We are a young company that sells small finishing lines for dense cement boards, and our customers still lift the boards by hand.
We need a floor-standing column manipulator that takes boards off a stack, swings them round and lays them on a machine table.

1. We expect 60 machines a year. The first two must run at customers within five months.
2. Boards are 1,500 mm long, 750 to 820 mm wide, up to 28 mm thick and up to 60 kg. They lie tight on each other. Stacks and tables are at most 900 mm wide.
3. The board's top face may be 750 to 1,900 mm above the floor, and its middle 800 to 1,250 mm from the column's axis, over 300° round it. The board must turn to any heading.
4. Speeds: 500 mm/s up and down, 800 mm/s in and out, 60°/s round the column, 90°/s for turning the board. Position repeats within ±2 mm.
5. The ceiling is at 3,250 mm. The machine may stand on 700 x 900 mm of concrete, which takes M16 anchors. It weighs at most 850 kg, for a small forklift.
6. The air carries abrasive dust. Work runs in two shifts.
7. Supply is 380 V three-phase, 6.5 kW, and air at 7 bar. The control cabinet stands apart and isn't part of this request.
8. If power or air fails, the board must not fall. No single failure in the lift drive may let the arm fall.
9. Other grippers must fit, by the tool flange ISO 9409-1-100-6-M8.
10. Cost is to be under 16,000 euros a machine without cabinet. The maker is a steel fabricator. There is no money for patterns or moulds, and milling of large work is hired by the hour, so set-ups must be few.

## Design

The board weighs 60 kg, but the arm carries more. I estimate 65 kg for a gripper that spans such a board, 25 kg for whatever moves it in and out, and 120 kg for arm and carriage. The lift therefore moves about 270 kg, or 2.65 kN. With the load at 1,410 mm, which leaves some room beyond the 1,250 asked, the overturning moment is about 1.73 + 0.33 + 0.77 = 2.8 kN m. Most of the machine follows from these two numbers.

**Which way to reach the board**

A gantry is the first alternative. Its ram must rise by its own stroke above the gripper: 1,900 + 200 + 1,150 = 3,250 mm, the ceiling itself, before any guide has length. A jointed robot arm for 125 kg would, I expect, take the whole price. So I choose a turning column with a beam that climbs it.

For the reach, the beam could slide through the carriage, but then it would come out behind the column by the full 700 mm stroke and sweep the aisle. I keep the beam fixed, ending 1,574 mm from the axis, and run a trolley inside it. Its radius is 710 to 1,410 mm.

A counterweight would balance the 210 kg of moving parts, but 740 + 210 = 950 kg breaks the 850 kg limit. Lifting 2.65 kN at 0.5 m/s takes only 1.3 kW, so a motor can do it alone.

Could the machine stand free? On a base 700 mm wide, 800 kg resist with 800 x 9.81 x 0.35 = 2.75 kN m, less than the overturning moment. It must be anchored. On a plate of 590 x 795 mm, 800 x 9.81 x 0.295 = 2.3 kN m resist to the side, which leaves the anchors 0.5 kN m at rest; their pull when the lift brakes has to be worked out.

**Taking a board that nothing can get under**

Only suction from above works on a tight stack. Two foam vacuum bars hold 650 N each, against 589 N of board. Suction alone fails with the air, so four jaws with 4 mm stainless lips shut under the board once it is up. Each lip carries 150 N about 33 mm out from its jaw: 150 x 33 / (170 x 4² / 6) = 11 MPa. Open, the lips are 950 mm apart and pass a 900 mm stack with 25 mm a side. Shut, the pads could meet at 742 mm, so a 750 mm board is gripped. Pilot check valves in the cylinders' ports keep the jaws shut.

The gripper is slotted aluminium profile with 6061 plates, since every kilogram at 1.41 m adds 2 kg m² to the slew.

**Slew**

A large precision reducer that also carries the column would be neat but dear. A four-point slewing ring with outer teeth is a standard part; that it carries the moment, braking included, has to be shown from its maker's load curve. A 20-tooth pinion on its 120 teeth, behind a 25:1 planetary reducer, gives 150:1, so 60°/s needs 1,500 rpm. The 15 N m motor could give about 2,000 N m. I limit it to 1,500, because 1,500 / 6 = 250 N m at the pinion is nearly the reducer's 260.

With about 440 kg m² at full reach, 1,000 N m reaches full speed in half a second. Braking from 60°/s takes ½ x 440 x 1.05² / 1,500 = 0.16 rad, about 9°. The switch trips 1° past the range and the buffer meets the wall only about 5° later, before the drive has stopped the arm. Lug and slide must be changed to leave these 9° and what the arm turns while switch and drive react, which has to be worked out from their data.

The range is 330°. The 30° left is only 60 mm of arc at the stop's radius, too little for a lug and two 63 mm buffers. So the lug pushes a trailing slide until its buffer meets the pedestal wall. The buffer takes 340 J and the arm brings 240.

Pinion play shows at the board: 0.15 mm at 180 mm radius becomes 1.2 mm at 1,410. The drive plate therefore shifts to set the backlash, and is then reamed and dowelled together with the turntable.

**Lift**

A 40 x 20 ball screw turns at 1,500 rpm for 500 mm/s. Between the middles of its bearing pairs it is 1,967 mm long. With one end floating, its safe speed would be 15.1 x 10⁷ x 34.4 / 1,967² = 1,340 rpm. With both ends held against tilt the factor is 21.9 and the limit 1,950. So both housings get a pair of angular-contact bearings, and a ground shim lets the lower lock nut stretch the screw a little against its own warming. Its 0.05 mm make up for only 0.05 / (1,967 x 11.5 x 10⁻⁶) = 2 K over the mast; what more heat loads onto the bearings has to be worked out.

The motor gives 14.3 x 2π / 0.02 x 0.9 = 4.0 kN against 2.65 kN. It hangs inside the mast and drives the screw by a toothed belt. That belt could break, so a second spring brake sits on the screw: 18 N m against the load's 8.4. An encoder on the screw's end reveals the break.

The balls could be lost too, so a catch nut is screwed under the ball nut's flange. Its thread runs free in the screw's track until the arm sinks on it. The screw needn't grow for it: at the bottom of the lift 263 mm are free under the ball nut, of which the catch nut takes 45 and overrun 55.

The mast is a 200 x 180 x 8 tube. Under 2.8 kN m it sees 9 MPa, and with the carriage at the top it leans by 0.75 mrad, about 1 mm at the board. The tube is stiff enough; how much ring and welds give is to be tested.

**Reach and wrist**

The trolley hangs on two size 25 rails under the beam's roof. The 750 W motor, through 10:1 and a pulley of 30.6 mm radius, pulls 700 N, which gives 150 kg 4.7 m/s². At 800 mm/s it runs at 2,500 rpm. The idler is drawn out by two screws, one on each side of the belt. One screw alone would twist its hanger.

The wrist is a hollow strain wave unit of 160:1, with hose and cable through its middle. Its 400 W motor gives 1.27 x 160 x 0.6 = 120 N m for some 35 kg m², so 90°/s comes in half a second. Its axis is upright and nothing sinks, so it has no brake.

**Making it without patterns**

Castings would need patterns, so pedestal, column and beam are welded from laser-cut S235 plate and tube. Welding warps them, so rails and ring sit on pads and seats that are cut afterwards. Both lift pads carry the rails and the screw's housings and are faced in one set-up. The beam's underside is left open and only narrowed afterwards by two screwed strips, so the cutter reaches the reach pads and a driver reaches the screws. Covers are bent 2 mm DC01. The pinion is 16MnCr5, hobbed and case-hardened. Motors, reducers, ring, rails, screw, cylinders and vacuum bars are bought.

Pleated bellows close mast and beam against dust. Blocks, ring and ball nut have grease nipples. Leads rise through the pedestal in a slack bow that twists with the slew, which spares a slip ring. Two cable chains take them on to beam and trolley. The air hose comes in from outside, in a loop that the slew drags round; its wear is to be tested.

**Building and reaching it again**

The ring and column go on with the pedestal on trestles, so that the column is screwed to the ring from below. Then come the floor plate, slew drive, lift rails, the screw built on the bench, carriage, lift motor, beam, trolley and belt, and last gripper, cables and covers. The tail skirt draws off by two screws for setting and greasing the gear.

**Check**

- Volume and first units: no piece needs a pattern or mould. Five months is to be tested, once the bought parts' delivery times are worked out.
- Boards: the widths are met, and 60 kg by the vacuum bars' rating; their grip on dusty cement is to be tested. The lips lie 33 mm under the foam's face, so they pass 5 mm under a 28 mm board even before the foam is squeezed. Jaws 5 mm shorter would leave them level with its underside.
- Heights: met, the foam face travels from 695 to 1,995 mm.
- Radius and swing: met, 710 to 1,410 mm and 330°.
- Any heading: missed close in. A 1,500 x 820 board has a half diagonal of 855 mm, and the bellows stand 203 mm out, so it turns freely only from about 1,060 mm. Nearer, only the controller keeps it off the column. At 800 mm its corner would reach past the axis itself, so no slimmer column helps: may boards that need every heading lie at 1,060 mm or beyond?
- Speeds: met by motor speed and torque on all four axes. The lift screw runs 23% under its limit, and less when it is warm, so its full speed is to be tested.
- Repeatability of ±2 mm: to be tested. Pinion play alone is 1.2 mm in all.
- Height: met, 2,925 mm. Floor: met, 590 x 795 mm. Mass: met by estimate, 740 kg.
- Dust and two shifts: seals and bellows are there; the life of rails, screw and bearings has to be worked out, and then tested.
- Supply: the motors' ratings add up to 6.45 kW. With losses they could together pass 6.5 kW, so the controller must limit them. The real draw is to be tested. Of the 7 bar of air, cylinders and vacuum bars need 6; the hose's loss has to be worked out.
- Board held without air or power: met once the jaws are shut, but missed during lift-off and setting down, when it hangs on vacuum and check valves alone. The jaws' check valves sit in the cylinders' ports, since on the valve block a burst hose behind them would free the jaws and leave the board to the vacuum. The jaws must also shut by themselves when power or air fails, fed like the ejectors from an air tank with a check valve on the gripper; the tank needs a hand valve to empty it before anyone reaches in, or the jaws could shut on a hand, and its size and weight have to be worked out. Emptying it doesn't let out the air that the check valves shut in the cylinders, so the circuit needs a release by hand for that too. A board that isn't yet clear of the stack by the lips' depth could still drop back on it, by up to 9 mm if it is 28 mm thick, by 15 mm where the stack is so wide that the lips' screw heads must clear it too, and by more if the board is thinner or the foam is squeezed; the buyer must say whether that is allowed.
- Single lift failure: met for belt, brakes and ball nut. A broken belt is covered, with a drop to be tested. If the screw's brake fails, the motor's own holds 16 N m against the load's 8.4, and its order states that. If the ball nut strips, the arm drops by the catch nut's play and rests on it, which is to be tested too. Left running, the lift would then wear the catch nut through as well, so the controller must stop it and keep it stopped when raising takes too much torque: a friction of 0.15 adds 2,650 x 0.15 x 0.02 = 8 N m to the load's 8.4. Where to set that limit is to be tested. Missed for the screw itself, which nothing backs up: a break at its 22 mm drive end would free it from both brakes. The load puts only 2,650 / 929 = 3 MPa on its 34.4 mm core and 8,400 / 2,091 = 4 MPa on that end, but the brief excepts no part. Either a brake must grip the rails, or the buyer must accept the screw as it is.
- End stops: missed for lift and slew if a motor still pushes at its peak. The reach isn't shown yet: its absorber takes 100 J over 25 mm, and trolley and motor bring 48 + 1,600 x 0.025 = 88 J. That leaves 12 J for the motor's spin, which has to be worked out. One of 59 J with 15 mm stroke would have to take 48 + 24 = 72 J. The lift's peak of 10,000 N over 25 mm alone brings 250 J to two absorbers of 100 J. The slew's buffer has 100 J to spare, which 1,500 N m use up within 4°. How large the stops of these two must be, and where they find room, has to be worked out.
- Tool flange: met, six M8 and an 8 mm pin on a 100 mm circle, with a 63 mm recess.
- Cost: not costed; it has to be, against the 16,000 euros, before release. Welded plate, the standard ring with pinion, bought drives and few set-ups serve it.

The model that follows has neither the air tank with jaws that shut by themselves nor larger stops for lift and slew, nor a hold for a broken screw. All three hold up its release, and so does the buyer's answer on headings, since a no would rule out a column.

design.py (build123d, millimetres) builds the pieces and their assembly, and ends with product, the parts list, where each made piece names the folder of its shop programs. Its other words: bodies: what moves as one, the first standing still; joins: how the copies of a body hold; joints: a tree, each at 0 in the pose drawn; stops: copies that meet at the end of a range; couples: gears, screws, belts and cables; cables: drawn only; order: each copy with the way it comes from, and how far; show: about six seconds of the product at work; stands: false if it is held, hung or bolted down; mounted: what a wall, door or bench holds; slings: cloth or cord fast to two bodies; carries: the load of its use; yearly: how many are made in a year; spec: the ratings, loads, sizes and flows of such a product; drives: what moves each axis; tools: tool points with their payload; unit: two parts of one bought reducer or screw; tolerances: datums, sizes and fits that matter, by piece. Part 1 of 5:

FILE: design.py
"""Column manipulator for boards: slew, lift, reach and wrist, with a gripper of two vacuum bars and four edge clamps."""
import math

from build123d import *


# ---------------------------------------------------------------- standards
PITCH = {4: 0.7, 5: 0.8, 6: 1, 8: 1.25, 10: 1.5, 12: 1.75, 16: 2, 20: 1.5, 25: 1.5}  # ISO 261: coarse to 16, fine above
CLEAR = {4: 4.5, 5: 5.5, 6: 6.6, 8: 9, 10: 11, 12: 13.5, 16: 17.5}  # ISO 273, medium
SINK = {5: 10, 6: 11, 8: 15, 10: 18, 12: 20}  # counterbores for ISO 4762
CAP_HEAD = {4: (7, 3), 5: (8.5, 4), 6: (10, 5), 8: (13, 6), 10: (16, 8), 12: (18, 10), 16: (24, 14)}  # ISO 4762: diameter, key
BUTTON_HEAD = {5: (9.5, 2.75, 3), 6: (10.5, 3.3, 4), 8: (14, 4.4, 5)}  # ISO 7380: diameter, height, key
NUT = {5: (8, 4.7), 12: (18, 6), 16: (24, 14.8)}  # ISO 4032, and ISO 4035 for M12 x 1: across flats, height
KEY = {14: (5, 2.3), 19: (6, 2.8), 22: (6, 2.8), 28: (8, 3.3)}  # DIN 6885 by shaft: width, depth in the hub
COVER_T, COVER_R = 2, 2  # sheet of all covers, and its inner bend radius
LEAD_IN = 0.5
WASHER_10 = (10.5, 20, 2)  # ISO 7089: bore, outside, thickness
EARTH_LUG = (5.3, 9.5, 1.7, 18, 5.5)  # ring terminal 6 mm2: hole, width, thickness, length from the hole, tube
AIR_HOSE = 10  # polyurethane, bore 7.5
BUNDLE_CLIP, HOSE_CLIP, LEAD_CLIP, CLIP_BAND = (20, 18), (17, 15.5), (4.5, 11), (12, 2.3, 1.8)  # cable clamps: bore, from it to the screw; width, lined band, both legs
SWITCH_D, SWITCH_L, SWITCH_GAP = 12, 60, 2  # IEC 60947-5-2 proximity switch, M12 x 1, and its gap to the target
# grease nipple M6, DIN 71412 A
GREASE_NIPPLE_D = 6  # thread, major diameter
GREASE_NIPPLE_DEEP = 5.5  # length of the thread
GREASE_NIPPLE_AF = 7  # hexagon, across flats
GREASE_NIPPLE_BODY = 3  # height of the hexagon
GREASE_NIPPLE_ANGLE = 0  # the head's lean from the thread's axis
GREASE_NIPPLE_Z = 3  # height at which the head's axis leaves the thread's
GREASE_NIPPLE_OUT = 0  # along the head's axis to its foot
GREASE_NIPPLE_HEAD = 6.5  # diameter of the head's bead, which the coupler grips
DOWEL_FIT = 0.03  # ISO 2338 pins: a hole is reamed so much under to grip, or over to slip
ABSORBER_25 = (25, 108, 25, 30)  # hydraulic shock absorber: thread, body, stroke, lock nut across flats
ABSORBER_CAP, ABSORBER_NUT = 10, 6
UP, DOWN, FORE, AFT, NEAR, FAR = (0, 0, 1), (0, 0, -1), (1, 0, 0), (-1, 0, 0), (0, 1, 0), (0, -1, 0)
LOW, HIGH = (Align.CENTER, Align.CENTER, Align.MIN), (Align.CENTER, Align.CENTER, Align.MAX)


def grid(xs, ys):
    return [(x, y) for x in xs for y in ys]


def both(size, middle=0):
    return (middle - size, middle + size)


def ring(diameter, count, start=0, middle=(0, 0)):
    turns = [math.radians(start + 360 * k / count) for k in range(count)]
    return [(middle[0] + diameter / 2 * math.cos(a), middle[1] + diameter / 2 * math.sin(a)) for a in turns]


def row(pitch, count):
    return [pitch * (k - (count - 1) / 2) for k in range(count)]


def level(points, z):
    return [(x, y, z) for x, y in points]


# ---------------------------------------------------------------- pose and ranges
BEAM_ANGLE, SLEW_MIDDLE, SLEW_RANGE = 243, 270, 330  # from +x; the middle of the range faces the front
LIFT_DOWN, LIFT_UP = 540, 760
REACH, REACH_MIN, REACH_MAX = 1200, 710, 1410  # radius of the wrist
# The gripper is long enough to strike the mast: under a radius of 1060 the controller limits the wrist, at 710 to 15 degrees from square to the beam.
# Past each end of a range a limit switch trips, and the drive has room to brake before a buffer is met; the buffers take full speed and load.
SLEW_TRIP = 1  # degrees; braking takes 9.3 more, and the buffers come 10.5 after the trip
LIFT_TRIP, LIFT_RUNOUT = 4, 30  # braking takes 15
REACH_TRIP, REACH_RUNOUT = 1, 30  # braking takes 28

# ---------------------------------------------------------------- floor plate and pedestal
BASE_T, FLANGE, FLOOR_FRONT, BASE_CORNER = 20, 590, 500, 12
FLANGE_TOP = 2 * BASE_T
FOOT_LINE, FOOT_PITCH, FOOT_SHORT_Y = 260, 140, -125
FOOT_BOLTS = grid((*both(FOOT_LINE), *row(FOOT_PITCH, 3)), both(FOOT_LINE)) + grid(both(FOOT_LINE), [0])
FOOT_SCREWS = grid(both(FOOT_LINE), [FOOT_SHORT_Y])
FOOT_BOLT_STANDS = 41  # from the flange to the heads of the tall bolts
ANCHOR_HOLE, FRONT_ANCHORS = 18, grid(both(FOOT_LINE), [-465])
REAR_ANCHORS = grid(both(FOOT_PITCH / 2), [FOOT_LINE])
FLANGE_WINDOW = 400  # the slewing ring and its stop are screwed on through it
PEDESTAL, PEDESTAL_TOP = 440, 530
WALL_T = 10
CORE, WALL_H = PEDESTAL - 2 * WALL_T, PEDESTAL_TOP - BASE_T - FLANGE_TOP
HATCH, HATCH_UP, HATCH_LAP = (280, 200), 330, 24  # in the back wall
HATCH_SCREWS = grid(row(HATCH[0] / 2 + HATCH_LAP / 2, 3), both(HATCH[1] / 2 + HATCH_LAP / 2))
PLUGS, PLUG_CUTOUT, PLUG_BODY, PLUG_HOLES = grid(both(45), [130]), (36, 86), (44, 94, 70), grid(both(16), both(51.5))  # housing size 16 B
PLUG_SCREWS = [(x + dx, y + dy) for x, y in PLUGS for dx, dy in PLUG_HOLES]
WALL_EARTHS = grid((100, 125), [130])
PLUG_GRIP, PLUG_GRIP_LEG, PLUG_GRIP_SCREWS = (150, 100, 15), (12, 35), grid([0], both(35))  # strain relief behind the plugs
POWER_PLUG, SIGNAL_PLUG = 0, 1
LEADS = {  # plug, pin, diameter, and place in the turntable's bore
    "slew power": (POWER_PLUG, 0, 12, (-36, 0)), "slew encoder": (SIGNAL_PLUG, 0, 7, (-22, 0)),
    "lift power": (POWER_PLUG, 3, 12, (0, 40)), "lift encoder": (SIGNAL_PLUG, 1, 7, (0, 26)), "screw brake": (POWER_PLUG, 4, 6, (22, -40)),
    "reach power": (POWER_PLUG, 7, 9, (-14, -22)), "reach encoder": (SIGNAL_PLUG, 2, 7, (-14, -34)),
    "wrist power": (POWER_PLUG, 8, 7, (-2, -14)), "wrist encoder": (SIGNAL_PLUG, 3, 7, (-2, -24)), "gripper": (SIGNAL_PLUG, 4, 7, (-2, -34)),
    "slew switch 1": (SIGNAL_PLUG, 6, 4.5, None), "slew switch 2": (SIGNAL_PLUG, 5, 4.5, None),
    "lift switch 1": (SIGNAL_PLUG, 7, 4.5, (12, 24)), "lift switch 2": (SIGNAL_PLUG, 8, 4.5, (12, 14)),
    "reach switch 1": (SIGNAL_PLUG, 9, 4.5, (-24, -26)), "reach switch 2": (SIGNAL_PLUG, 10, 4.5, (-24, -32)), "earth": (POWER_PLUG, 10, 4.5, None),
    "screw encoder": (SIGNAL_PLUG, 11, 4.5, (22, -48)),
}
SLEW_BOW = (-120, 50, 60)  # the leads' slack for the slew: its far end from the axis, its sag, its radius
PINS = {name: (PLUGS[plug][0] + 8 - 16 * (pin % 2), PLUGS[plug][1] + 13 * (pin // 2) - 32) for name, (plug, pin, _, _) in LEADS.items()}

# ---------------------------------------------------------------- slewing ring and its drive
MODULE, RING_TEETH, PINION_TEETH, BACKLASH = 3, 120, 20, 0.15
RING_PILOT, RING_RACE, RING_BORE, RING_H, RING_STEP, RING_SEAT = 345, 280, 200, 56, 10, 1
RING_OUTER_H, RING_SINK, RING_BOLT_CIRCLE = 45, 13, 316
RING_Z = PEDESTAL_TOP - RING_SEAT
RING_INNER_CIRCLE, RING_NIPPLE_Z, RING_SPOT = 230, 30, 0.5
OUTER_BOLTS, INNER_BOLTS = ring(RING_BOLT_CIRCLE, 12), ring(RING_INNER_CIRCLE, 12, 75)  # the first two inner bolts carry the stop lug
RING_NIPPLES = [((s * (RING_BORE / 2 + RING_SPOT), 0, RING_NIPPLE_Z), (-s, 0, 0)) for s in (-1, 1)]
TOP_WINDOW, TOP_CLAMP_HOLES = 270, ring(400, 4, 45)
HUB_D, HUB_BORE, HUB_T, HUB_SPIGOT = 270, 180, 20, 4
# The range leaves no room for a fixed buffer, so the stop trails: the lug pushes a slide along the left wall until its buffer meets the next wall.
STOP_LUG, STOP_LUG_STEM = (84, 25, 25), (24, 75)  # its bar: length, height, thickness; its stem: width, reach under the ring
SLIDE, SLIDE_X, SLIDE_FINGER, SLIDE_TRAVEL, SLIDE_PLAY = (60, 262, 25), -165, (70, 20), 55, 0.5
STOP_POST, STOP_POST_THREAD, STOP_POSTS = (40, 21, 24), 18, grid([SLIDE_X], both(30))  # collar, its height, neck
SLIDE_Z = PEDESTAL_TOP - BASE_T - STOP_POST[1] - SLIDE_PLAY / 2 - SLIDE[2]
BUFFER_D, BUFFER_H, BUFFER_STUD = 63, 63, 20
SLIDE_FREE = (CORE - SLIDE[1]) / 2 - BUFFER_H
SLEW_SWITCH_R, SLEW_SWITCH_OFF = 190, 6  # one for each direction, so many degrees from the middle of the dead sector
SLEW_SWITCHES = [ring(2 * SLEW_SWITCH_R, 1, a)[0] for a in both(SLEW_SWITCH_OFF, SLEW_MIDDLE)]
PINION_X, PINION_Z, PINION_W, PINION_BORE = -MODULE * (RING_TEETH + PINION_TEETH) / 2, 541, 38, 28
WASHER_D, WASHER_T = 40, 5
SLEW_GEAR_D, SLEW_GEAR_H, SLEW_NOSE, SLEW_NOSE_H, SLEW_RATIO = 115, 150, 70, 73, 25
SLEW_GEAR_SCREWS, SLEW_GEAR_SINK = ring(100, 4, 45), 11
DRIVE_PLATE, DRIVE_PLATE_SCREWS, MESH_SETTING = (170, 160, 20), grid(both(70), both(65)), 1.5
DRIVE_DOWELS, DRIVE_DOWEL = grid(both(74), [0]), (10, 40)
# IEC 60072 servo flanges: square, pilot, bolt circle, screw, flange thickness, shaft, shaft length
SERVO_130, SERVO_80, SERVO_60 = (130, 110, 145, 8, 12, 22, 58), (80, 70, 90, 6, 8, 19, 35), (60, 50, 70, 5, 7, 14, 30)
SLEW_SERVO_L, LIFT_SERVO_L, REACH_SERVO_L, WRIST_SERVO_L = 220, 260, 160, 95

# ---------------------------------------------------------------- turntable, mast and covers
TABLE_TOP, TABLE_T, SKIRT_D, SKIRT_T, SKIRT_Z = 635, 30, 444, 3, 535
TABLE_Z, TABLE_R, SKIRT_H = TABLE_TOP - TABLE_T, SKIRT_D / 2 - SKIRT_T, TABLE_TOP - SKIRT_Z
TAIL_X, TAIL_W = -300, 190
SKIRT_ANGLE = 180 - math.degrees(math.asin(TAIL_W / 2 / TABLE_R))
TAIL_LEG = -TAIL_X - math.sqrt(TABLE_R**2 - (TAIL_W / 2 - SKIRT_T) ** 2)
TAIL_PLAY, TAIL_SCREW_YS = 0.5, both(40)
GUARD_EDGE, DOG_TIP = -205, -176  # the floor of the tail, and its tongue that works the slew switches
DOG_HALF = SLEW_SWITCH_R * math.sin(math.radians(180 - SLEW_RANGE / 2 - SLEW_TRIP - SLEW_SWITCH_OFF))
TABLE_BORE, HOSE_WAY, HOSE_Y, HOSE_UP = 120, 14, -72, 55
TABLE_EARTHS, TABLE_CLIP = [(40, -64), (78, 28)], (78, -8)  # under the turntable: earth to the beam and from the pedestal, and the latter's clamp
TABLE_CLIP_SCREW = (TABLE_CLIP[0] - LEAD_CLIP[1], TABLE_CLIP[1])
TABLE_GRIP, TABLE_GRIP_X = (80, 148, 15), -8  # strain relief across the bore
TABLE_GRIP_SCREWS = grid([TABLE_GRIP_X], both(67))
MAST_D, MAST_W, MAST_WALL, MAST_R, MAST_TOP, MAST_FACE = 180, 200, 8, 12, 2675, 80
MAST_H, MAST_BACK, MAST_X = MAST_TOP - TABLE_TOP, MAST_FACE - MAST_D, MAST_FACE - MAST_D / 2
MAST_WAY, MAST_REAR_WAY_Z, MAST_SIDE_WAY_Z = 50, 1085, 1650  # cable ways
GUSSET_H, GUSSET_FOOT, GUSSET_TIP, GUSSET_T, GUSSET_X = 560, 108, 20, 12, 62
GUSSET_HOLES = ((46, 62, 44), (38, 198, 36), (31, 305, 28))  # from the mast, above the turntable, diameter
HOOD_LOW, HOOD_HIGH = 370, 545  # the rear cover's heights, at its back and at the mast
CLEAT, CLEAT_X, CLEAT_SCREWS = (160, 20, 6), -200, both(60)
HEAD_REAR, HEAD_FRONT, HEAD_W, HEAD_H = -165, 170, 230, 250
HEAD_T, HEAD_PLAY, HEAD_SCREW_XS = 20, (1, 0.3), (-130, 70)  # play to the cover's bent ends, and to its sides, whose distance is laser-cut
HEAD_TOP = MAST_TOP + HEAD_T
BELLOWS_BACK, BELLOWS_FRONT, BELLOWS_W, PLEAT, CLOTH, SHUT_FOLD = 84, 195, 210, 18.5, 1.5, 7
PLEAT_LEG = 27  # a fold opens to 47 and shuts to 4
UPPER_FOLDS, LOWER_FOLDS = (10, 24), (18, 16)  # lying shut, standing open
GUIDE_WAYS, CARRIAGE_WAY = ((132, 86), (168, 58)), (168, 86)  # notches round rails and screw, and round the shock absorbers too: front, half width
FRAME_SCREWS = grid([150], both(80))
ROOF_FRAME_FRONT, ROOF_FRAME_SCREWS = 225, grid([210], both(60))  # a tab in front of the bellows

# ---------------------------------------------------------------- lift
# ISO 12090 profile rails: width, height, waist, pitch, hole, counterbore and its depth
RAIL_30, RAIL_25 = (28, 26, 20.5, 80, 9, 14, 12), (23, 22, 16.6, 60, 7, 11, 9)
# their blocks: height, gap, width, length, steel length, hole pitch, thread and its depth
BLOCK_30, BLOCK_25 = (45, 6, 60, 97.4, 70, 40, 8, 10), (40, 5.5, 48, 84, 58, 35, 6, 8)
BLOCK_NIPPLE = 9  # in an end cap, under the block's face
LIFT_RAIL_Y, LIFT_RAIL_L, LIFT_RAIL_HOLES = 64, 1750, row(RAIL_30[3], 22)
LIFT_PAD = (2000, 40, 11.6)  # as milled
LIFT_SEAT = MAST_FACE + LIFT_PAD[2]
LIFT_BLOCK_ZS, LIFT_ABSORBER_IN = (1426, 1652), 28
LIFT_RAIL_Z = (sum(LIFT_BLOCK_ZS) + LIFT_UP - LIFT_DOWN) / 2
LIFT_ABSORBER_OUT = ABSORBER_25[1] + ABSORBER_25[2] + ABSORBER_CAP - LIFT_ABSORBER_IN
HOUSING_OFF = (LIFT_BLOCK_ZS[1] - LIFT_BLOCK_ZS[0] + BLOCK_30[4] + LIFT_UP + LIFT_DOWN) / 2 + LIFT_ABSORBER_OUT + LIFT_RUNOUT  # the screw's housings are the end stops
SCREW_X, SCREW_D, SCREW_LEAD, JOURNAL, SCREW_DRIVE_D, SCREW_TOP = 126, 40, 20, 30, 22, 2812
BALL_NUT_D, BALL_NUT_L, BALL_NUT_FLANGE, BALL_NUT_FLAT, BALL_NUT_T = 63, 100, 93, 70, 15  # DIN 69051
BALL_NUT_SCREWS = [ring(78, 1, a)[0] for middle in (90, 270) for a in (*both(15, middle), *both(45, middle))]  # DIN 69051, eight holes
BEARING_206, BEARING_004 = (30, 62, 16), (20, 42, 12)  # ISO 15: bore, outside, width
BALL_NUT_NIPPLE = 50  # its extension reaches the beam's far side
CATCH_NUT_D, CATCH_NUT_L, CATCH_NUT_T = 60, 45, 15  # under the ball nut: body, whole length, flange
HOUSING, HOUSING_NECK, HOUSING_TONGUE, HOUSING_SINK, HOUSING_DOWEL = (80, 148, 56), 52, 86, 9, (10, 20)
HOUSING_SEAT, HOUSING_SCREW_ZS = LIFT_SEAT - SCREW_X, both(18, HOUSING[2] / 2)
BEARING_CAP, BEARING_CAP_SCREWS, LOCK_NUT = (76, 8), grid(both(30), both(30)), (45, 12)
PAIR_W, PAIR_PROUD = 2 * BEARING_206[2], 0.5  # two bearings back to back; they stand out of their housing, so that the cap clamps the outer rings
SCREW_SHIM = (30, 42, 1)  # DIN 988: bore, outside, thickness; ground 0.05 under its gap, so that the lower lock nut stretches the screw
THRUST_FOOT, THRUST_TOP = both(HOUSING_OFF + HOUSING[2] + PAIR_PROUD, LIFT_RAIL_Z)
THRUST_Z = THRUST_TOP - PAIR_W
# toothed belts: pitch, width, back, land, tooth depth, tooth width; pulleys: teeth, width over the flanges, flange diameter
BELT_8M, BELT_5M, PULLEY_8M, PULLEY_5M = (8, 30, 1.6, 0.7, 3.2, 5), (5, 15, 1.2, 0.6, 2, 3), (24, 38, 70), (40, 20, 70)
LIFT_CENTRES, LIFT_BELT_Z = 128, 2731
LIFT_SERVO_X = SCREW_X - LIFT_CENTRES
MOTOR_PLATE, MOTOR_PLATE_SCREWS, TENSION = (150, 220, 12), grid(both(50), both(98)), 6
HEAD_WINDOW, HEAD_NOTCH, HEAD_SLOT, BRAKE_WAY = 140, (50, 184), 50, (0, -80)
BRIDGE, BRIDGE_BORE, BRAKE_POST, BRAKE_POSTS = (80, 160, 10), 32, (20, 72), grid([0], both(68))
BRAKE_D, BRAKE_H, BRAKE_SCREWS = 80, 38, ring(70, 3, 60)
BRAKE_Z = HEAD_TOP + BRAKE_POST[1] + BRIDGE[2]
# The encoder on the screw's end tells a broken belt, so that the brake closes.
ENCODER_Z, ENCODER_D, ENCODER_H, ENCODER_UP, ENCODER_BORE, ENCODER_STUB = BRAKE_Z + BRAKE_H, 40, 36, 11, 12, 25  # heights from the brake's top
ENCODER_COLLAR, ENCODER_ARM, ENCODER_GLAND = (24, 9), (12, 0.5), (10, 8)  # collar and gland: diameter, length; torque arm: width, thickness

# ---------------------------------------------------------------- carriage and beam
BEAM_Z, BEAM, BEAM_ROOT, BEAM_TIP, BEAM_T = 1490, 220, 88, 1574, 6
BEAM_TOP, BEAM_IN, BEAM_END = BEAM_Z + BEAM, BEAM / 2 - BEAM_T, BEAM_TIP - BEAM_T
ROOF_Z, FLOOR_TOP = BEAM_TOP - BEAM_T, BEAM_Z + BEAM_T
KNEE_Z, KNEE_HEEL, KNEE_TOE, KNEE_T = 1374, 207, 268, 10
KNEE_H = BEAM_Z - KNEE_Z
KNEE_SLOPE = math.degrees(math.atan2(KNEE_H, KNEE_TOE - KNEE_HEEL))
KNEE_SCREWS = (25, 95)  # up the slope
CARRIAGE_X, CARRIAGE_T, CARRIAGE_H, CARRIAGE_SINK, CARRIAGE_PLAY, ROOT_T = 168, 20, 328, 10, 2, 18
CARRIAGE_NOTCH = (26, 16, 5)  # for the lock nuts of the shock absorbers: width, depth, radius
RISER_H, ROOT_X = CARRIAGE_X - LIFT_SEAT - BLOCK_30[0], CARRIAGE_X + CARRIAGE_T
LIFT_BLOCKS = grid(both(LIFT_RAIL_Y), [z - KNEE_Z for z in LIFT_BLOCK_ZS])
LIFT_BLOCK_SCREWS = [p for y, z in LIFT_BLOCKS for p in grid(both(BLOCK_30[5] / 2, y), both(BLOCK_30[5] / 2, z))]
ROOT_SCREWS = grid(both(LIFT_RAIL_Y), (-64, 95, 162)) + grid([0], (-64, 190))
ROOT_DOWELS, DOWEL = grid(both(25), [95]), (10, 30)
BRACKET_Z, BRACKET_T, BRACKET_STEPS = 1524, 25, ((-42, 24), (-36, 86), (-20, 96), (-4, 150))  # for the ball nut: back and width of each step
BRACKET_SCREWS, BRACKET_SINK = grid(both(60), [BRACKET_Z + BRACKET_T / 2 - KNEE_Z]), 13
LIFT_SWITCH_X, LIFT_SWITCH_Y, LIFT_SWITCH_ZS = SCREW_X + BRACKET_STEPS[1][0] - SWITCH_GAP, 24, (BRACKET_Z - BALL_NUT_T - CATCH_NUT_T - LIFT_DOWN - LIFT_TRIP, BRACKET_Z + BRACKET_T + LIFT_UP + LIFT_TRIP)
SLOT_X, SLOT_W, SLOT_BELLOWS_W, SLOT_LAP = 290, 120, 146, 20  # in the beam's underside
STRIP_X, STRIP_PLAY, STRIP_LUG, STRIP_SCREW_XS = (SLOT_X + BEAM_END) / 2, 0.5, (20, 20, 15), row(595, 3)  # the slot's two edges unscrew
STRIP_SCREW_Y = BEAM_IN - STRIP_LUG[1] / 2
REAR_FOLDS, FRONT_FOLDS, SLOT_END_H = (38, 16), (8, 63), 30  # folds and their leg; each opens to 1.65 legs and shuts to 3
LUG, LUG_L = 15, 30
TIP_SCREWS = grid(both(BEAM_IN - LUG / 2), both(BEAM_IN - LUG / 2 - BEAM_T))

# ---------------------------------------------------------------- reach and wrist
REACH_RAIL_Y, REACH_RAIL_X, REACH_RAIL_L, REACH_RAIL_HOLES = 52, 960, 1080, row(RAIL_25[3], 18)
REACH_PAD = (1100, 30, 9.6)  # as milled
REACH_SEAT = ROOF_Z - REACH_PAD[2]
TROLLEY_TAIL, TROLLEY_REAR, TROLLEY_FRONT, TROLLEY_HALF, TROLLEY_T, TROLLEY_SINK = -303, -220, 30, 77, 15, 6.5
TROLLEY_TOP = REACH_SEAT - BLOCK_25[0]
TROLLEY_Z = TROLLEY_TOP - TROLLEY_T
REACH_BLOCKS = grid((-190, -10), both(REACH_RAIL_Y))
REACH_BLOCK_SCREWS = [p for x, y in REACH_BLOCKS for p in grid(both(BLOCK_25[5] / 2, x), both(BLOCK_25[5] / 2, y))]
DRIVE_X, REACH_CENTRES, REACH_BELT_Y, REACH_RATIO = 284, 1236, -52, 10
IDLER_X, PULLEY_8M_R = DRIVE_X + REACH_CENTRES, PULLEY_8M[0] * BELT_8M[0] / (2 * math.pi)
REACH_BELT_Z = TROLLEY_Z - BELT_8M[2] - PULLEY_8M_R
DRIVE_HANGER_Y, IDLER_HANGER_Y, HANGER_T, HANGER_H = -76, -13, 15, ROOF_Z - REACH_BELT_Z  # the plates that hang drive and idler from the roof
DRIVE_HANGER_W, DRIVE_HANGER_SCREWS, IDLER_HANGER, IDLER_HANGER_SCREWS, TENSIONER_UP = 100, row(35, 3), (20, 40), (-8, 28), 45  # the idler's: behind and before its axle
REACH_GEAR, REACH_GEAR_L, REACH_GEAR_PILOT, REACH_GEAR_SCREWS, REACH_GEAR_WINDOW = 80, 100, 56, ring(70, 4, 45), 84
HOLDER, HOLDER_AXIS, HOLDER_SCREWS = (40, 52, 35), 19, grid((-32, -8), both(19.5))  # of a shock absorber, from the face where its rod comes out
STOP, STOP_SCREWS = (60, 20, 45), row(20, 3)
STOP_OFF = REACH_RUNOUT + ABSORBER_25[2] + ABSORBER_CAP + STOP[0] / 2
STOP_XS = (REACH_MIN + TROLLEY_TAIL - STOP_OFF, REACH_MAX + TROLLEY_FRONT + STOP_OFF)
AXLE_COLLAR, AXLE_SPIGOT, CIRCLIP_20 = (26, 5), 14, (19, 1.2, 4, 2.6, 2, 4, 3.6)  # DIN 471: groove, thickness, lug, back, hole, lug width, gap
AXLE_STUB = (18, 18)  # beyond the circlip, tapped across for the tracking screw: diameter, length
CLAMP, CLAMP_SCREWS = (82, 49, 12), grid((-32, 16), both(20))
CLAMP_X = TROLLEY_TAIL + CLAMP[0] / 2  # behind the deck, where a driver reaches it from below
CLAMP_WAY, CLAMP_WAY_DEEP = BELT_8M[1] + 0.6, BELT_8M[2] + BELT_8M[3] - 0.2  # squeezes the belt's back
CLAMP_GROOVES, CLAMP_GROOVE, CLAMP_GROOVE_DEEP = row(BELT_8M[0], 10), BELT_8M[5] + 0.1, CLAMP_WAY_DEEP + BELT_8M[4] + 0.4
DECK_Z, DECK_T, DECK_FRONT, CHEEK_T = 1524, 20, 75, 15
DECK_TOP, TROLLEY_SIDE, CHEEK_SCREW_XS, TAB_SCREW_YS = DECK_Z + DECK_T, TROLLEY_HALF + CHEEK_T, (-195, -125, -55, 15), both(42)
CHEEK_SCREWS = grid(CHEEK_SCREW_XS, both(TROLLEY_HALF + CHEEK_T / 2))
WRIST_CENTRES, WRIST_PLATE_Z, WRIST_PLATE, WRIST_POSTS = 115, 1587, (103, 70, 12), grid([-55], both(22))
WRIST_POST = (20, WRIST_PLATE_Z - DECK_TOP)
WRIST_WINDOW, WRIST_NOTCH = 66, (114, 36)
# hollow strain wave unit, size 32
WAVE_FLANGE, WAVE_FLANGE_T, WAVE_BODY, WAVE_DEPTH, WAVE_OUT_Z, WAVE_IN_Z, WAVE_RATIO = 147, 11, 115, 32.5, 25, 39.5, 160
WAVE_BORE, WAVE_SHAFT, WAVE_OUT_D, WAVE_IN_D, WAVE_SEAT = 36, 44, 97, 54, 49
WAVE_SCREWS, WAVE_OUT_SCREWS, WAVE_IN_SCREWS = ring(132, 12), ring(72, 12), ring(45, 6)
WRIST_BELT_Z = DECK_Z + WAVE_IN_Z + PULLEY_5M[1] / 2
REACH_SWITCH_XS, REACH_SWITCH_Y, REACH_SWITCH_Z = (REACH_MIN + TROLLEY_REAR - REACH_TRIP, REACH_MAX + TROLLEY_FRONT + REACH_TRIP), -TROLLEY_SIDE - SWITCH_GAP, 1647

# ---------------------------------------------------------------- cable chains
# width, height, wall, bend radius, link pitch
MAST_CHAIN, BEAM_CHAIN = (50, 35, 2.5, 80, 40), (27, 24, 2.5, 50, 25)
MAST_CHAIN_X, MAST_CHAIN_FIXED, MAST_CHAIN_MOVING, MAST_CHAIN_BEND, TONGUE, TONGUE_SCREWS = -40, 1790, 1700, 2120, 50, (15, 38)
MAST_CHAIN_GAP = 6.5  # from the beam's side, so that it clears the shut folds of the bellows
BEAM_CHAIN_Y, BEAM_CHAIN_FIXED, BEAM_CHAIN_BEND = -88.5, 792, 657
BEAM_CHAIN_Z, BEAM_CHAIN_SCREW_ZS = FLOOR_TOP + BEAM_CHAIN[1] / 2, (1568, 1582)
BEAM_WAY, GREASE_WAY = (866, 19, 44, 24), 22  # in the far side: a slot (along, above the underside, length, height), and a hole at the ball nut
BUNDLE_CLIPS, LEAD_CLIPS, BEAM_EARTH = grid((330, 640), [BEAM_CHAIN_Z - BEAM_Z]), grid((400, 800, 1200), [68]), (215, 80)  # on the far side

# ---------------------------------------------------------------- gripper, for boards 750 to 820 wide and up to 28 thick
# The vacuum bars lift the top board off its stack, with the jaws open beside the stack. Then the jaws shut, with their lips 5 or more under the board,
# and keep it if the air fails. They open again before the board is set down. Open, the lips are 950 apart; shut, the pads are 742 apart.
FRAME_L, FRAME_W, FRAME_TOP, PROFILE_W, PROFILE_T, CELL = 1520, 380, 1435, 120, 40, 40
FRAME_Z, FRAME_MID, MEMBER_Y = FRAME_TOP - PROFILE_W, FRAME_TOP - PROFILE_W / 2, (FRAME_W - PROFILE_T) / 2
T_SLOT = ((4.1, 0), (4.1, 4.5), (10, 4.5), (10, 7), (4.5, 12.2))  # half of a slot 8: across, depth
T_LIP, PROFILE_SKIN, PROFILE_CORE, CORES = T_SLOT[1][1], 2, 6.8, row(CELL, 3)
PROFILE_VOID = ((8, PROFILE_SKIN), (8, 8), (13.5, 13.2))  # a quarter of the hollow between two cores
JAW_X, END_X, BAR_X, END_CAP_T = 375, 650, 670, 4
CROSS_XS = (-END_X, -JAW_X, JAW_X, END_X)
CLAMPS = {"left front": (-1, -1), "right front": (1, -1), "left rear": (-1, 1), "right rear": (1, 1)}
TOOL_PLATE, TOOL_PLATE_SCREWS, TOOL_BORE, TOOL_SEAT = (240, FRAME_W, 15), grid(both(90), both(MEMBER_Y)), 60, 3
# tool flange ISO 9409-1-100-6-M8: outside, centring recess and its depth, bolts, and the pin that clocks the tool
NECK_FLANGE, TOOL_RECESS, TOOL_SCREWS, TOOL_PIN, TOOL_DOWEL = 125, (63, 6), ring(100, 6, 30), ring(100, 1, 180), (8, 20)
NECK_Z, NECK_FLANGE_T, NECK_BORE, NECK_SPIGOT, NECK_SINK = FRAME_TOP + TOOL_PLATE[2] - TOOL_SEAT, 19, 28, 1.5, 8.5
NECK_H, NECK_WAIST = DECK_Z - WAVE_OUT_Z - NECK_Z, 85
SLEEVE_D, SLEEVE_L, SLEEVE_SEAT = 32, 112, (32.2, 25)
SIDE_PLATE, SIDE_PLATE_SCREWS = (180, PROFILE_W, 5), grid(both(65), [0])
YOKE, YOKE_SCREWS = (190, 165, 10), grid(both(78), both(CELL))
BED, BED_WINDOW = (180, FRAME_W, 10), (100, 160)
BED_SCREWS, BAR_SCREWS, BOARD_SWITCH = grid(both(75), both(MEMBER_Y)), grid(both(CELL), both(110)), (-75, 0)
BAR, BAR_GROOVE, CAP_T, CAP_SCREWS, FOAM_T = (120, 530, 55), (3, 6), 8, grid(both(51), both(19)), 15
BAR_Z = FRAME_Z - BED[2] - BAR[2]
BAR_CHAMBER, SUCTION_HOLES, SUCTION_SLOT, SUCTION_D = (88, 32, 4), grid(row(36, 3), row(36, 14)), (24, 12), 4  # width, height, floor
BAR_SOCKETS = ((-40, 18, 12), (40, 40, 10))  # for air and the vacuum switch, in the inner side: along, above the foot, diameter
JAW_W, JAW_H, JAW_T, JAW_Z, JAW_Y, JAW_CORNER = 170, 143, 12, 1202, 520, 8
PAD_H, PAD_T = 62, 12
LIP, LIP_BEVEL, LIP_SCREWS = (JAW_W, 45, 4), 3, row(60, 3)
CYLINDER_W, CYLINDER_H, CYLINDER_Z, STROKE, ROD_PLATE_T = 124, 54, 1300, 125, 12
CYLINDER_L = JAW_Y - JAW_T - ROD_PLATE_T - STROKE - 2 - FRAME_W / 2 - YOKE[2]
# The guide rods run through ball bushes at both ends of the body, 130 apart, and come out under the frame: 50 N m of clamping moment loads a bush with 200 N, the board with 100 more.
CYLINDER_SCREWS, GUIDE_RODS, GUIDE_ROD_D, ROD_D = grid(both(52), both(19)), both(41), 20, 16
PORT_D, PORT_ZS = 9.73, (18, CYLINDER_L - 18)  # ISO 228 G1/8
VALVE, VALVE_Y, JUNCTION, JUNCTION_Y, GAUGE = (110, 40, 42), -65, (90, 50, 42), 105, (44, 28)
# their sockets: along the box, above its foot, diameter
VALVE_PORTS, VALVE_INLET, VALVE_SOCKET, SOCKET_L = [(x - 27, z, 10) for z in (21, 8) for x in row(11, 5)], (35, 22, 18), (15, 30, 14), 12  # five for each end of the frame
SENSOR_SOCKETS, TRUNK_SOCKET, COIL_SOCKET = [(x, 8, 10) for x in row(12, 7)], (10, 26, 18), (-15, 30, 14)  # M8, M16 and M12
HOSE_CLIP_Y = 20


# ---------------------------------------------------------------- features used throughout
def pose(point, z=UP, x=None):
    return Plane(origin=point, x_dir=x, z_dir=z).location


def drill(points, diameter, depth, face=UP):
    """Holes from points on a face that looks the given way."""
    with Locations(*[pose(p, face) for p in points]):
        Cylinder(diameter / 2, depth, align=HIGH, mode=Mode.SUBTRACT)


def tap(points, size, depth, face=UP):
    """Blind tapped holes: the thread, and the tap drill three pitches deeper."""
    drill(points, size, depth, face)
    drill(points, round(size - PITCH[size] + 0.01, 1), depth + 3 * PITCH[size], face)


def seat(points, diameter, depth, face=UP):
    """Bores that centre something, with a lead-in."""
    drill(points, diameter, depth, face)
    with Locations(*[pose(p, face) for p in points]):
        Cone(diameter / 2, diameter / 2 + LEAD_IN, LEAD_IN, align=HIGH, mode=Mode.SUBTRACT)


def counterbore(points, size, sink, depth, face=UP):
    drill(points, CLEAR[size], depth, face)
    drill(points, SINK[size], sink, face)


def countersink(points, size, depth):
    """Seats for ISO 10642 heads."""
    with Locations(*points):
        CounterSinkHole(CLEAR[size] / 2, 1.12 * size, depth, 90)


def patch(x0, x1, y0, y1, mode=Mode.ADD):
    """A rectangle of the current sketch, between its edges."""
    with Locations(((x0 + x1) / 2, (y0 + y1) / 2)):
        Rectangle(abs(x1 - x0), abs(y1 - y0), mode=mode)


def cut_ways(*ways):
    for front, half in ways:
        patch(0, front, -half, half, Mode.SUBTRACT)


def turned(outline):
    """Revolves (radius, height) corners about z."""
    with BuildSketch(Plane.XZ) as half:
        Polygon(*outline, align=None)
    revolve(half.sketch, Axis.Z)


def keyway(bore, z0, z1):
    width, depth = KEY[bore]
    with Locations((0, 0, z0)):
        Box(bore / 2 + depth, width, z1 - z0, align=(Align.MIN, Align.CENTER, Align.MIN), mode=Mode.SUBTRACT)


def key(shaft, z0, z1):
    width, depth = KEY[shaft]
    with Locations((0, 0, z0)):
        Box(shaft / 2 + depth - 0.2, width, z1 - z0, align=(Align.MIN, Align.CENTER, Align.MIN))


def folded(corners, thickness, radius):
    """The section of a bent sheet; corners run along its inside and turn left."""
    ways = [(Vector(b) - Vector(a)).normalized() for a, b in zip(corners, corners[1:])]
    outs = [Vector(w.Y, -w.X) for w in ways]
    mitres = [outs[0], *((a + b) / (1 + a.dot(b)) for a, b in zip(outs, outs[1:])), outs[-1]]
    outside = [Vector(p) + m * thickness for p, m in zip(corners, mitres)]
    with BuildSketch() as section:
        with BuildLine():
            FilletPolyline(*corners, radius=radius)
            FilletPolyline(*outside, radius=radius + thickness)
            Line(corners[0], outside[0])
            Line(corners[-1], outside[-1])
        make_face()
    return section.sketch


def gear_outline(teeth, start=0):
    """Involute teeth of 20 degrees, the first at the angle start."""
    pitch, pressure = MODULE * teeth / 2, math.radians(20)
    base, tip, root = pitch * math.cos(pressure), pitch + MODULE, pitch - 1.25 * MODULE
    blend = 0.4 * MODULE  # root radius
    low = max(base, root + blend)

    def half(r):
        roll = math.acos(base / r)
        return (math.pi * MODULE / 2 - BACKLASH) / (2 * pitch) + math.tan(pressure) - pressure - math.tan(roll) + roll

    def at(r, a):
        return (r * math.cos(a), r * math.sin(a))

    step, wide = 2 * math.pi / teeth, half(low) * low
    foot = (wide + blend) / root
    with BuildLine(mode=Mode.PRIVATE) as tooth:
        for s in (-1, 1):
            bottom = [at(root + blend * up, s * (wide + blend * out) / (root + blend * up)) for up, out in ((0, 1), (0.3, 0.3), (1, 0))]
            ThreePointArc(*bottom)
            if base > root + blend:
                Line(bottom[-1], at(low, s * half(low)))
            ThreePointArc(*[at(r, s * half(r)) for r in (low, pitch, tip)])
        ThreePointArc(at(tip, -half(tip)), at(tip, 0), at(tip, half(tip)))
        Line(at(root, foot), at(root, step - foot))
    with BuildSketch() as outline:
        make_face([edge.rotate(Axis.Z, start + 360 * k / teeth) for k in range(teeth) for edge in tooth.edges()])
    return outline.sketch


def profile_section():
    """A slotted aluminium profile, PROFILE_W along y, with three cores."""
    slot = [*((t, -d) for t, d in T_SLOT), *((-t, -d) for t, d in T_SLOT[::-1])]
    quarter = [(PROFILE_T / 2 - d, t) for t, d in PROFILE_VOID]
    side = quarter + [(-x, y) for x, y in quarter[::-1]]
    with BuildSketch() as section:
        Rectangle(PROFILE_T, PROFILE_W)
        with Locations(*[Pos(s * PROFILE_T / 2, y) * Rot(0, 0, -90 * s) for y in CORES for s in (-1, 1)], *[Pos(0, s * PROFILE_W / 2) * Rot(0, 0, 90 - 90 * s) for s in (-1, 1)]):
            Polygon(*slot, align=None, mode=Mode.SUBTRACT)
        with Locations(*grid([0], both(CELL / 2))):
            Polygon(*side, *[(-x, -y) for x, y in side], align=None, mode=Mode.SUBTRACT)
        for sx, sy in grid(both(1), both(1)):
            patch(sx * (T_SLOT[2][0] + PROFILE_SKIN), sx * (PROFILE_T / 2 - PROFILE_SKIN), sy * (CELL + T_SLOT[2][0] + PROFILE_SKIN), sy * (PROFILE_W / 2 - PROFILE_SKIN), Mode.SUBTRACT)
        with Locations(*grid([0], CORES)):
            Circle(PROFILE_CORE / 2, mode=Mode.SUBTRACT)
    return section.sketch


# ================================================================ pedestal
def make_floor_plate():
    with BuildPart() as plate:
        with BuildSketch() as outline:
            patch(-FLANGE / 2, FLANGE / 2, -FLOOR_FRONT, FLANGE / 2)
            fillet(outline.vertices(), BASE_CORNER)
        extrude(amount=BASE_T)
        drill(level(FRONT_ANCHORS + REAR_ANCHORS, BASE_T), ANCHOR_HOLE, BASE_T)
        drill(level(FOOT_BOLTS + FOOT_SCREWS, BASE_T), 16, BASE_T)
    return plate.part


def make_pedestal_flange():
    with BuildPart() as flange:
        with BuildSketch():
            RectangleRounded(FLANGE, FLANGE, BASE_CORNER)
            RectangleRounded(FLANGE_WINDOW, FLANGE_WINDOW, 10, mode=Mode.SUBTRACT)
        extrude(amount=BASE_T)
        drill(level(FOOT_BOLTS + FOOT_SCREWS + REAR_ANCHORS, BASE_T), ANCHOR_HOLE, BASE_T)
    return flange.part


def make_pedestal_wall():
    """Each wall covers the edge of the next."""
    with BuildPart() as wall:
        with BuildSketch():
            patch(-CORE / 2, PEDESTAL / 2, 0, WALL_H)
        extrude(amount=WALL_T)
    return wall.part


def make_pedestal_back():
    with BuildPart() as wall:
        add(make_pedestal_wall())
        with BuildSketch():
            with Locations((0, HATCH_UP)):
                RectangleRounded(*HATCH, 20)
            with Locations(*PLUGS):
                RectangleRounded(*PLUG_CUTOUT, 5)
        extrude(amount=WALL_T, mode=Mode.SUBTRACT)
        drill([(x, HATCH_UP + y, WALL_T) for x, y in HATCH_SCREWS], 6, WALL_T)
        drill(level(PLUG_SCREWS, WALL_T), 4, WALL_T)
        drill(level(WALL_EARTHS, WALL_T), 5, WALL_T)
        drill([(x, PLUGS[0][1] + y, WALL_T) for x, y in PLUG_GRIP_SCREWS], CLEAR[5], WALL_T)
    return wall.part


def make_hatch_cover():
    with BuildPart() as cover:
        with BuildSketch():
            RectangleRounded(HATCH[0] + 2 * HATCH_LAP, HATCH[1] + 2 * HATCH_LAP, HATCH_LAP / 2)
        extrude(amount=COVER_T)
        drill(level(HATCH_SCREWS, COVER_T), CLEAR[6], COVER_T)
    return cover.part


def make_pedestal_top():
    with BuildPart() as top:
        with BuildSketch():
            Rectangle(PEDESTAL, PEDESTAL)
            Circle(TOP_WINDOW / 2, mode=Mode.SUBTRACT)
        extrude(amount=BASE_T)
        drill([(0, 0, BASE_T)], RING_PILOT + 0.1, RING_SEAT)
        drill(level(OUTER_BOLTS, BASE_T), 12, BASE_T)
        drill(level(SLEW_SWITCHES, BASE_T), SWITCH_D, BASE_T)
        drill(level(TOP_CLAMP_HOLES, BASE_T), CLEAR[6], BASE_T)
    return top.part


STOP_POST_L = STOP_POST[1] + SLIDE[2] + SLIDE_PLAY


def make_stop_post():
    """Welded under the pedestal's top; the stop slide hangs on two."""
    collar, height, neck = STOP_POST[0] / 2, STOP_POST[1], STOP_POST[2] / 2
    with BuildPart() as post:
        turned([(0, 0), (collar, 0), (collar, height), (neck, height), (neck, STOP_POST_L - 1), (neck - 1, STOP_POST_L), (0, STOP_POST_L)])
        tap([(0, 0, STOP_POST_L)], 8, STOP_POST_THREAD)
    return post.part


def make_stop_slide():
    width, length, thickness = SLIDE
    with BuildPart() as slide:
        with BuildSketch() as outline:
            Rectangle(width, length)
            patch(0, SLIDE_FINGER[0], -SLIDE_FINGER[1] / 2, SLIDE_FINGER[1] / 2)
            fillet([v for v in outline.vertices() if abs(v.Y) < SLIDE_FINGER[1]], 6)
            SlotCenterToCenter(2 * (STOP_POSTS[1][1] + SLIDE_TRAVEL), STOP_POST[2] + 2 * SLIDE_PLAY, rotation=90, mode=Mode.SUBTRACT)
        extrude(amount=thickness)
        for s, face in ((-1, FAR), (1, NEAR)):
            tap([(0, s * length / 2, thickness / 2)], 12, BUFFER_STUD + 3, face)
    return slide.part


def make_stop_lug():
    """Hangs under the slewing ring's inner race, with x upward."""
    (length, height, thickness), (stem, reach) = STOP_LUG, STOP_LUG_STEM
    with BuildPart() as lug:
        with BuildSketch() as outline:
            patch(-height, 0, -length / 2, length / 2)
            patch(-reach, 0, -stem / 2, stem / 2)
            fillet([v for v in outline.vertices() if abs(v.Y) < stem], 6)
        extrude(amount=thickness)
        drill([(0, x, thickness / 2) for x, _ in INNER_BOLTS[:2]], CLEAR[12], height, FORE)
    return lug.part

# ================================================================ turntable and slew drive
def make_turntable():
    half = TAIL_W / 2 - SKIRT_T - TAIL_PLAY
    with BuildPart() as table:
        with BuildSketch() as outline:
            Circle(TABLE_R)
            patch(TAIL_X + SKIRT_T, 0, -half, half)
            fillet(outline.vertices().group_by(Axis.X)[0], 2 * SKIRT_T)
            Circle(TABLE_BORE / 2, mode=Mode.SUBTRACT)
        extrude(amount=TABLE_T)
        drill([(PINION_X, 0, TABLE_T)], MODULE * (PINION_TEETH + 2) + 4 * MESH_SETTING, TABLE_T)  # the pinion goes through
        drill([(PINION_X + x, y, TABLE_T) for x, y in DRIVE_PLATE_SCREWS], 10, TABLE_T)
        seat([(PINION_X + x, y, TABLE_T) for x, y in DRIVE_DOWELS], DRIVE_DOWEL[0] - DOWEL_FIT, TABLE_T)
        tap(level(FRAME_SCREWS, TABLE_T), 5, 10)
        tap(level([*TABLE_EARTHS, TABLE_CLIP_SCREW, *TABLE_GRIP_SCREWS], 0), 5, 10, DOWN)
        tap([(TAIL_X + SKIRT_T, y, TABLE_T / 2) for y in TAIL_SCREW_YS], 5, 10, AFT)
    return table.part


def make_slew_drive_plate():
    """Carries reducer and pinion, and lifts out with them. Its wide holes let the pinion be set to a backlash of 0.15; two dowels keep it there."""
    # the dowels' holes are made through plate and turntable together once the backlash is set; drawn at their nominal place
    with BuildPart() as plate:
        with BuildSketch():
            RectangleRounded(*DRIVE_PLATE[:2], 10)
        extrude(amount=DRIVE_PLATE[2])
        seat([(0, 0, DRIVE_PLATE[2])], SLEW_NOSE, DRIVE_PLATE[2])
        counterbore(level(SLEW_GEAR_SCREWS, 0), 10, SLEW_GEAR_SINK, DRIVE_PLATE[2], DOWN)
        drill(level(DRIVE_PLATE_SCREWS, DRIVE_PLATE[2]), 10 + 2 * MESH_SETTING, DRIVE_PLATE[2])
        seat(level(DRIVE_DOWELS, DRIVE_PLATE[2]), DRIVE_DOWEL[0] + DOWEL_FIT, DRIVE_PLATE[2])
    return plate.part


def make_turntable_hub():
    """Welded under the turntable; its spigot centres in the slewing ring."""
    spigot = RING_BORE / 2 - 0.03
    with BuildPart() as hub:
        turned([(HUB_BORE / 2, 0), (HUB_D / 2, 0), (HUB_D / 2, HUB_T), (spigot, HUB_T), (spigot, HUB_T + HUB_SPIGOT - 1), (spigot - 1, HUB_T + HUB_SPIGOT), (HUB_BORE / 2, HUB_T + HUB_SPIGOT)])
        drill(level(INNER_BOLTS, HUB_T), 12, HUB_T)
    return hub.part


def make_skirt():
    with BuildPart() as skirt:
        with BuildSketch(Plane.XZ.rotated((0, 0, -SKIRT_ANGLE))):
            patch(TABLE_R, SKIRT_D / 2, 0, SKIRT_H)
        revolve(axis=Axis.Z, revolution_arc=2 * SKIRT_ANGLE)
    return skirt.part


TAIL_FOLD = [(TAIL_LEG, TAIL_W / 2 - SKIRT_T), (SKIRT_T, TAIL_W / 2 - SKIRT_T), (SKIRT_T, SKIRT_T - TAIL_W / 2), (TAIL_LEG, SKIRT_T - TAIL_W / 2)]


def make_tail_skirt():
    """Draws off backward with its floor, to set and grease the teeth."""
    with BuildPart() as skirt:
        extrude(folded(TAIL_FOLD, SKIRT_T, SKIRT_T), SKIRT_H - TAIL_PLAY, dir=UP)
        drill([(0, y, SKIRT_H - TABLE_T / 2) for y in TAIL_SCREW_YS], CLEAR[5], SKIRT_T, AFT)
    return skirt.part


def make_tail_floor():
    """Guards the pinion where it overhangs the pedestal."""
    with BuildPart() as floor:
        with BuildSketch() as outline:
            patch(TAIL_X, GUARD_EDGE, -TAIL_W / 2, TAIL_W / 2)
            fillet(outline.vertices().group_by(Axis.X)[0], 2 * SKIRT_T)
            patch(GUARD_EDGE, DOG_TIP, -DOG_HALF, DOG_HALF)
        extrude(amount=COVER_T)
    return floor.part


def make_pinion():
    with BuildPart() as pinion:
        extrude(gear_outline(PINION_TEETH), PINION_W, dir=UP)
        seat([(0, 0, PINION_W)], PINION_BORE, PINION_W)
        keyway(PINION_BORE, 0, PINION_W)
    return pinion.part


def make_end_washer():
    with BuildPart() as washer:
        Cylinder(WASHER_D / 2, WASHER_T, align=LOW)
        countersink([(0, 0, WASHER_T)], 8, WASHER_T)
    return washer.part


# ================================================================ mast and its covers
def make_mast():
    with BuildPart() as mast:
        with BuildSketch():
            with Locations((MAST_X, 0)):
                RectangleRounded(MAST_D, MAST_W, MAST_R)
                RectangleRounded(MAST_D - 2 * MAST_WALL, MAST_W - 2 * MAST_WALL, MAST_R - MAST_WALL, mode=Mode.SUBTRACT)
        extrude(amount=MAST_H)
        drill([(MAST_BACK, 0, MAST_REAR_WAY_Z - TABLE_TOP)], MAST_WAY, MAST_WALL, AFT)
        drill([(MAST_CHAIN_X, -MAST_W / 2, MAST_SIDE_WAY_Z - TABLE_TOP)], MAST_WAY, MAST_WALL, FAR)
        drill([(MAST_CHAIN_X, -MAST_W / 2, MAST_CHAIN_FIXED - s - TABLE_TOP) for s in TONGUE_SCREWS], 6, MAST_WALL, FAR)
        drill([(MAST_FACE, LIFT_SWITCH_Y, z - TABLE_TOP) for z in LIFT_SWITCH_ZS], SWITCH_D, MAST_WALL, FORE)
    return mast.part


def make_gusset():
    with BuildPart() as gusset:
        with BuildSketch() as outline:
            Polygon((0, 0), (GUSSET_FOOT, 0), (GUSSET_TIP, GUSSET_H), (0, GUSSET_H), align=None)
            fillet(outline.vertices().group_by(Axis.Y)[-1].sort_by(Axis.X)[-1], GUSSET_T)
            for x, y, diameter in GUSSET_HOLES:
                with Locations((x, y)):
                    Circle(diameter / 2, mode=Mode.SUBTRACT)
        extrude(amount=GUSSET_T)
    return gusset.part


def rail_pad(size, holes, screw):
    """A bar that is welded on, and milled flat for a profile rail when all welding is done."""
    # the drills run on into the wall behind it, where their holes are left out
    with BuildPart() as pad:
        Box(*size, align=LOW)
        drill([(x, 0, size[2]) for x in holes], screw, size[2])
    return pad.part


def make_lift_pad():
    """Carries a rail and both housings of the ball screw, so that one set-up makes them parallel."""
    with BuildPart() as pad:
        add(rail_pad(LIFT_PAD, LIFT_RAIL_HOLES, 8))
        drill([(x, 0, LIFT_PAD[2]) for z in HOUSING_SCREW_ZS for x in both(HOUSING_OFF + z)], 8, LIFT_PAD[2])
        seat([(x, 0, LIFT_PAD[2]) for x in both(HOUSING_OFF + HOUSING[2] / 2)], HOUSING_DOWEL[0] - DOWEL_FIT, LIFT_PAD[2])
    return pad.part


def make_head_plate():
    inset, half = COVER_T + HEAD_PLAY[0], HEAD_W / 2 - COVER_T - HEAD_PLAY[1]
    with BuildPart() as plate:
        with BuildSketch() as outline:
            patch(HEAD_REAR + inset, HEAD_FRONT - inset, -half, half)
            fillet(outline.vertices(), 5)
            RectangleRounded(HEAD_WINDOW, HEAD_WINDOW, 5, mode=Mode.SUBTRACT)
            RectangleRounded(*HEAD_NOTCH, 5, mode=Mode.SUBTRACT)
            with Locations((SCREW_X + HEAD_SLOT, 0)):  # the ball screw comes in from the front
                SlotCenterToCenter(2 * HEAD_SLOT, HEAD_SLOT, mode=Mode.SUBTRACT)
        extrude(amount=HEAD_T)
        drill([(SCREW_X + x, y, HEAD_T) for x, y in BRAKE_POSTS] + [(LIFT_SERVO_X + x, y, HEAD_T) for x, y in MOTOR_PLATE_SCREWS], 8, HEAD_T)
        drill(level(FRAME_SCREWS, HEAD_T), 5, HEAD_T)
        for s, face in ((-1, FAR), (1, NEAR)):
            tap([(x, s * half, HEAD_T / 2) for x in HEAD_SCREW_XS], 5, 10, face)
    return plate.part


HEAD_FOLD = [(HEAD_FRONT - COVER_T, 0), (HEAD_FRONT - COVER_T, HEAD_H - COVER_T), (HEAD_REAR + COVER_T, HEAD_H - COVER_T), (HEAD_REAR + COVER_T, 0)]


def make_head_cover():
    with BuildPart() as cover:
        extrude(folded(HEAD_FOLD, COVER_T, COVER_R), HEAD_W - 2 * COVER_T, dir=UP)
    return cover.part


def make_head_cover_side():
    with BuildPart() as side:
        with BuildSketch() as outline:
            patch(HEAD_REAR, HEAD_FRONT, 0, HEAD_H)
            fillet(outline.vertices().group_by(Axis.Y)[-1], COVER_R + COVER_T)
        extrude(amount=COVER_T)
        drill([(x, HEAD_T / 2, COVER_T) for x in HEAD_SCREW_XS], CLEAR[5], COVER_T)
    return side.part


HOOD_FOLD = [(MAST_BACK, HOOD_HIGH), (TAIL_X + COVER_T, HOOD_LOW), (TAIL_X + COVER_T, 0)]


def make_rear_cover():
    with BuildPart() as cover:
        extrude(folded(HOOD_FOLD, COVER_T, COVER_R), TAIL_W, dir=UP)
        drill([(TAIL_X, HOSE_UP, TAIL_W / 2 - HOSE_Y)], HOSE_WAY, COVER_T, AFT)
    return cover.part


def make_rear_cover_side():
    with BuildPart() as side:
        with BuildSketch() as outline:
            Polygon(*HOOD_FOLD, (MAST_BACK, 0), align=None)
            fillet(outline.vertices().group_by(Axis.X)[0].sort_by(Axis.Y)[-1], COVER_R)
        extrude(amount=COVER_T)
        drill([(CLEAT_X + x, CLEAT[1] / 2, COVER_T) for x in CLEAT_SCREWS], CLEAR[5], COVER_T)
    return side.part


def make_cover_cleat():
    with BuildPart() as cleat:
        Box(*CLEAT, align=LOW)
        drill([(x, 0, CLEAT[2]) for x in CLEAT_SCREWS], 5, CLEAT[2])
    return cleat.part


def bellows_frame(front, ways, screws):
    with BuildPart() as frame:
        with BuildSketch():
            patch(BEAM_ROOT, front, -BELLOWS_W / 2, BELLOWS_W / 2)
            cut_ways(*ways)
        extrude(amount=COVER_T)
        drill(level(screws, COVER_T), CLEAR[5], COVER_T)
    return frame.part


def make_bellows_frame():
    return bellows_frame(BELLOWS_FRONT, GUIDE_WAYS, FRAME_SCREWS)


def make_roof_frame():
    """The foot of the upper bellows; it unscrews from outside and lifts with it."""
    return bellows_frame(ROOF_FRAME_FRONT, [CARRIAGE_WAY], ROOF_FRAME_SCREWS)


# ================================================================ lift drive
HOUSING_SCREWS = [(HOUSING[0] / 2, y, z) for y in both(LIFT_RAIL_Y) for z in HOUSING_SCREW_ZS]
HOUSING_DOWELS = [(HOUSING_SEAT, y, HOUSING[2] / 2) for y in both(LIFT_RAIL_Y)]


def make_screw_housing():
    """Dowelled on the rails' pads. One at each end of the screw, the lower turned over; each holds a pair of angular contact bearings, which keeps that end from tilting."""
    with BuildPart() as housing:
        with BuildSketch():
            patch(HOUSING_SEAT, HOUSING[0] / 2, -HOUSING[1] / 2, HOUSING[1] / 2)
            Rectangle(HOUSING[0], HOUSING_TONGUE)
        extrude(amount=HOUSING[2])
        seat([(0, 0, HOUSING[2])], BEARING_206[1] + 0.02, PAIR_W - PAIR_PROUD)  # H7
        drill([(0, 0, HOUSING[2])], HOUSING_NECK, HOUSING[2])
        counterbore(HOUSING_SCREWS, 8, HOUSING_SINK, HOUSING[0], FORE)
        seat(HOUSING_DOWELS, HOUSING_DOWEL[0] + DOWEL_FIT, 15, AFT)
        tap(level(BEARING_CAP_SCREWS, HOUSING[2]), 6, 14)
    return housing.part
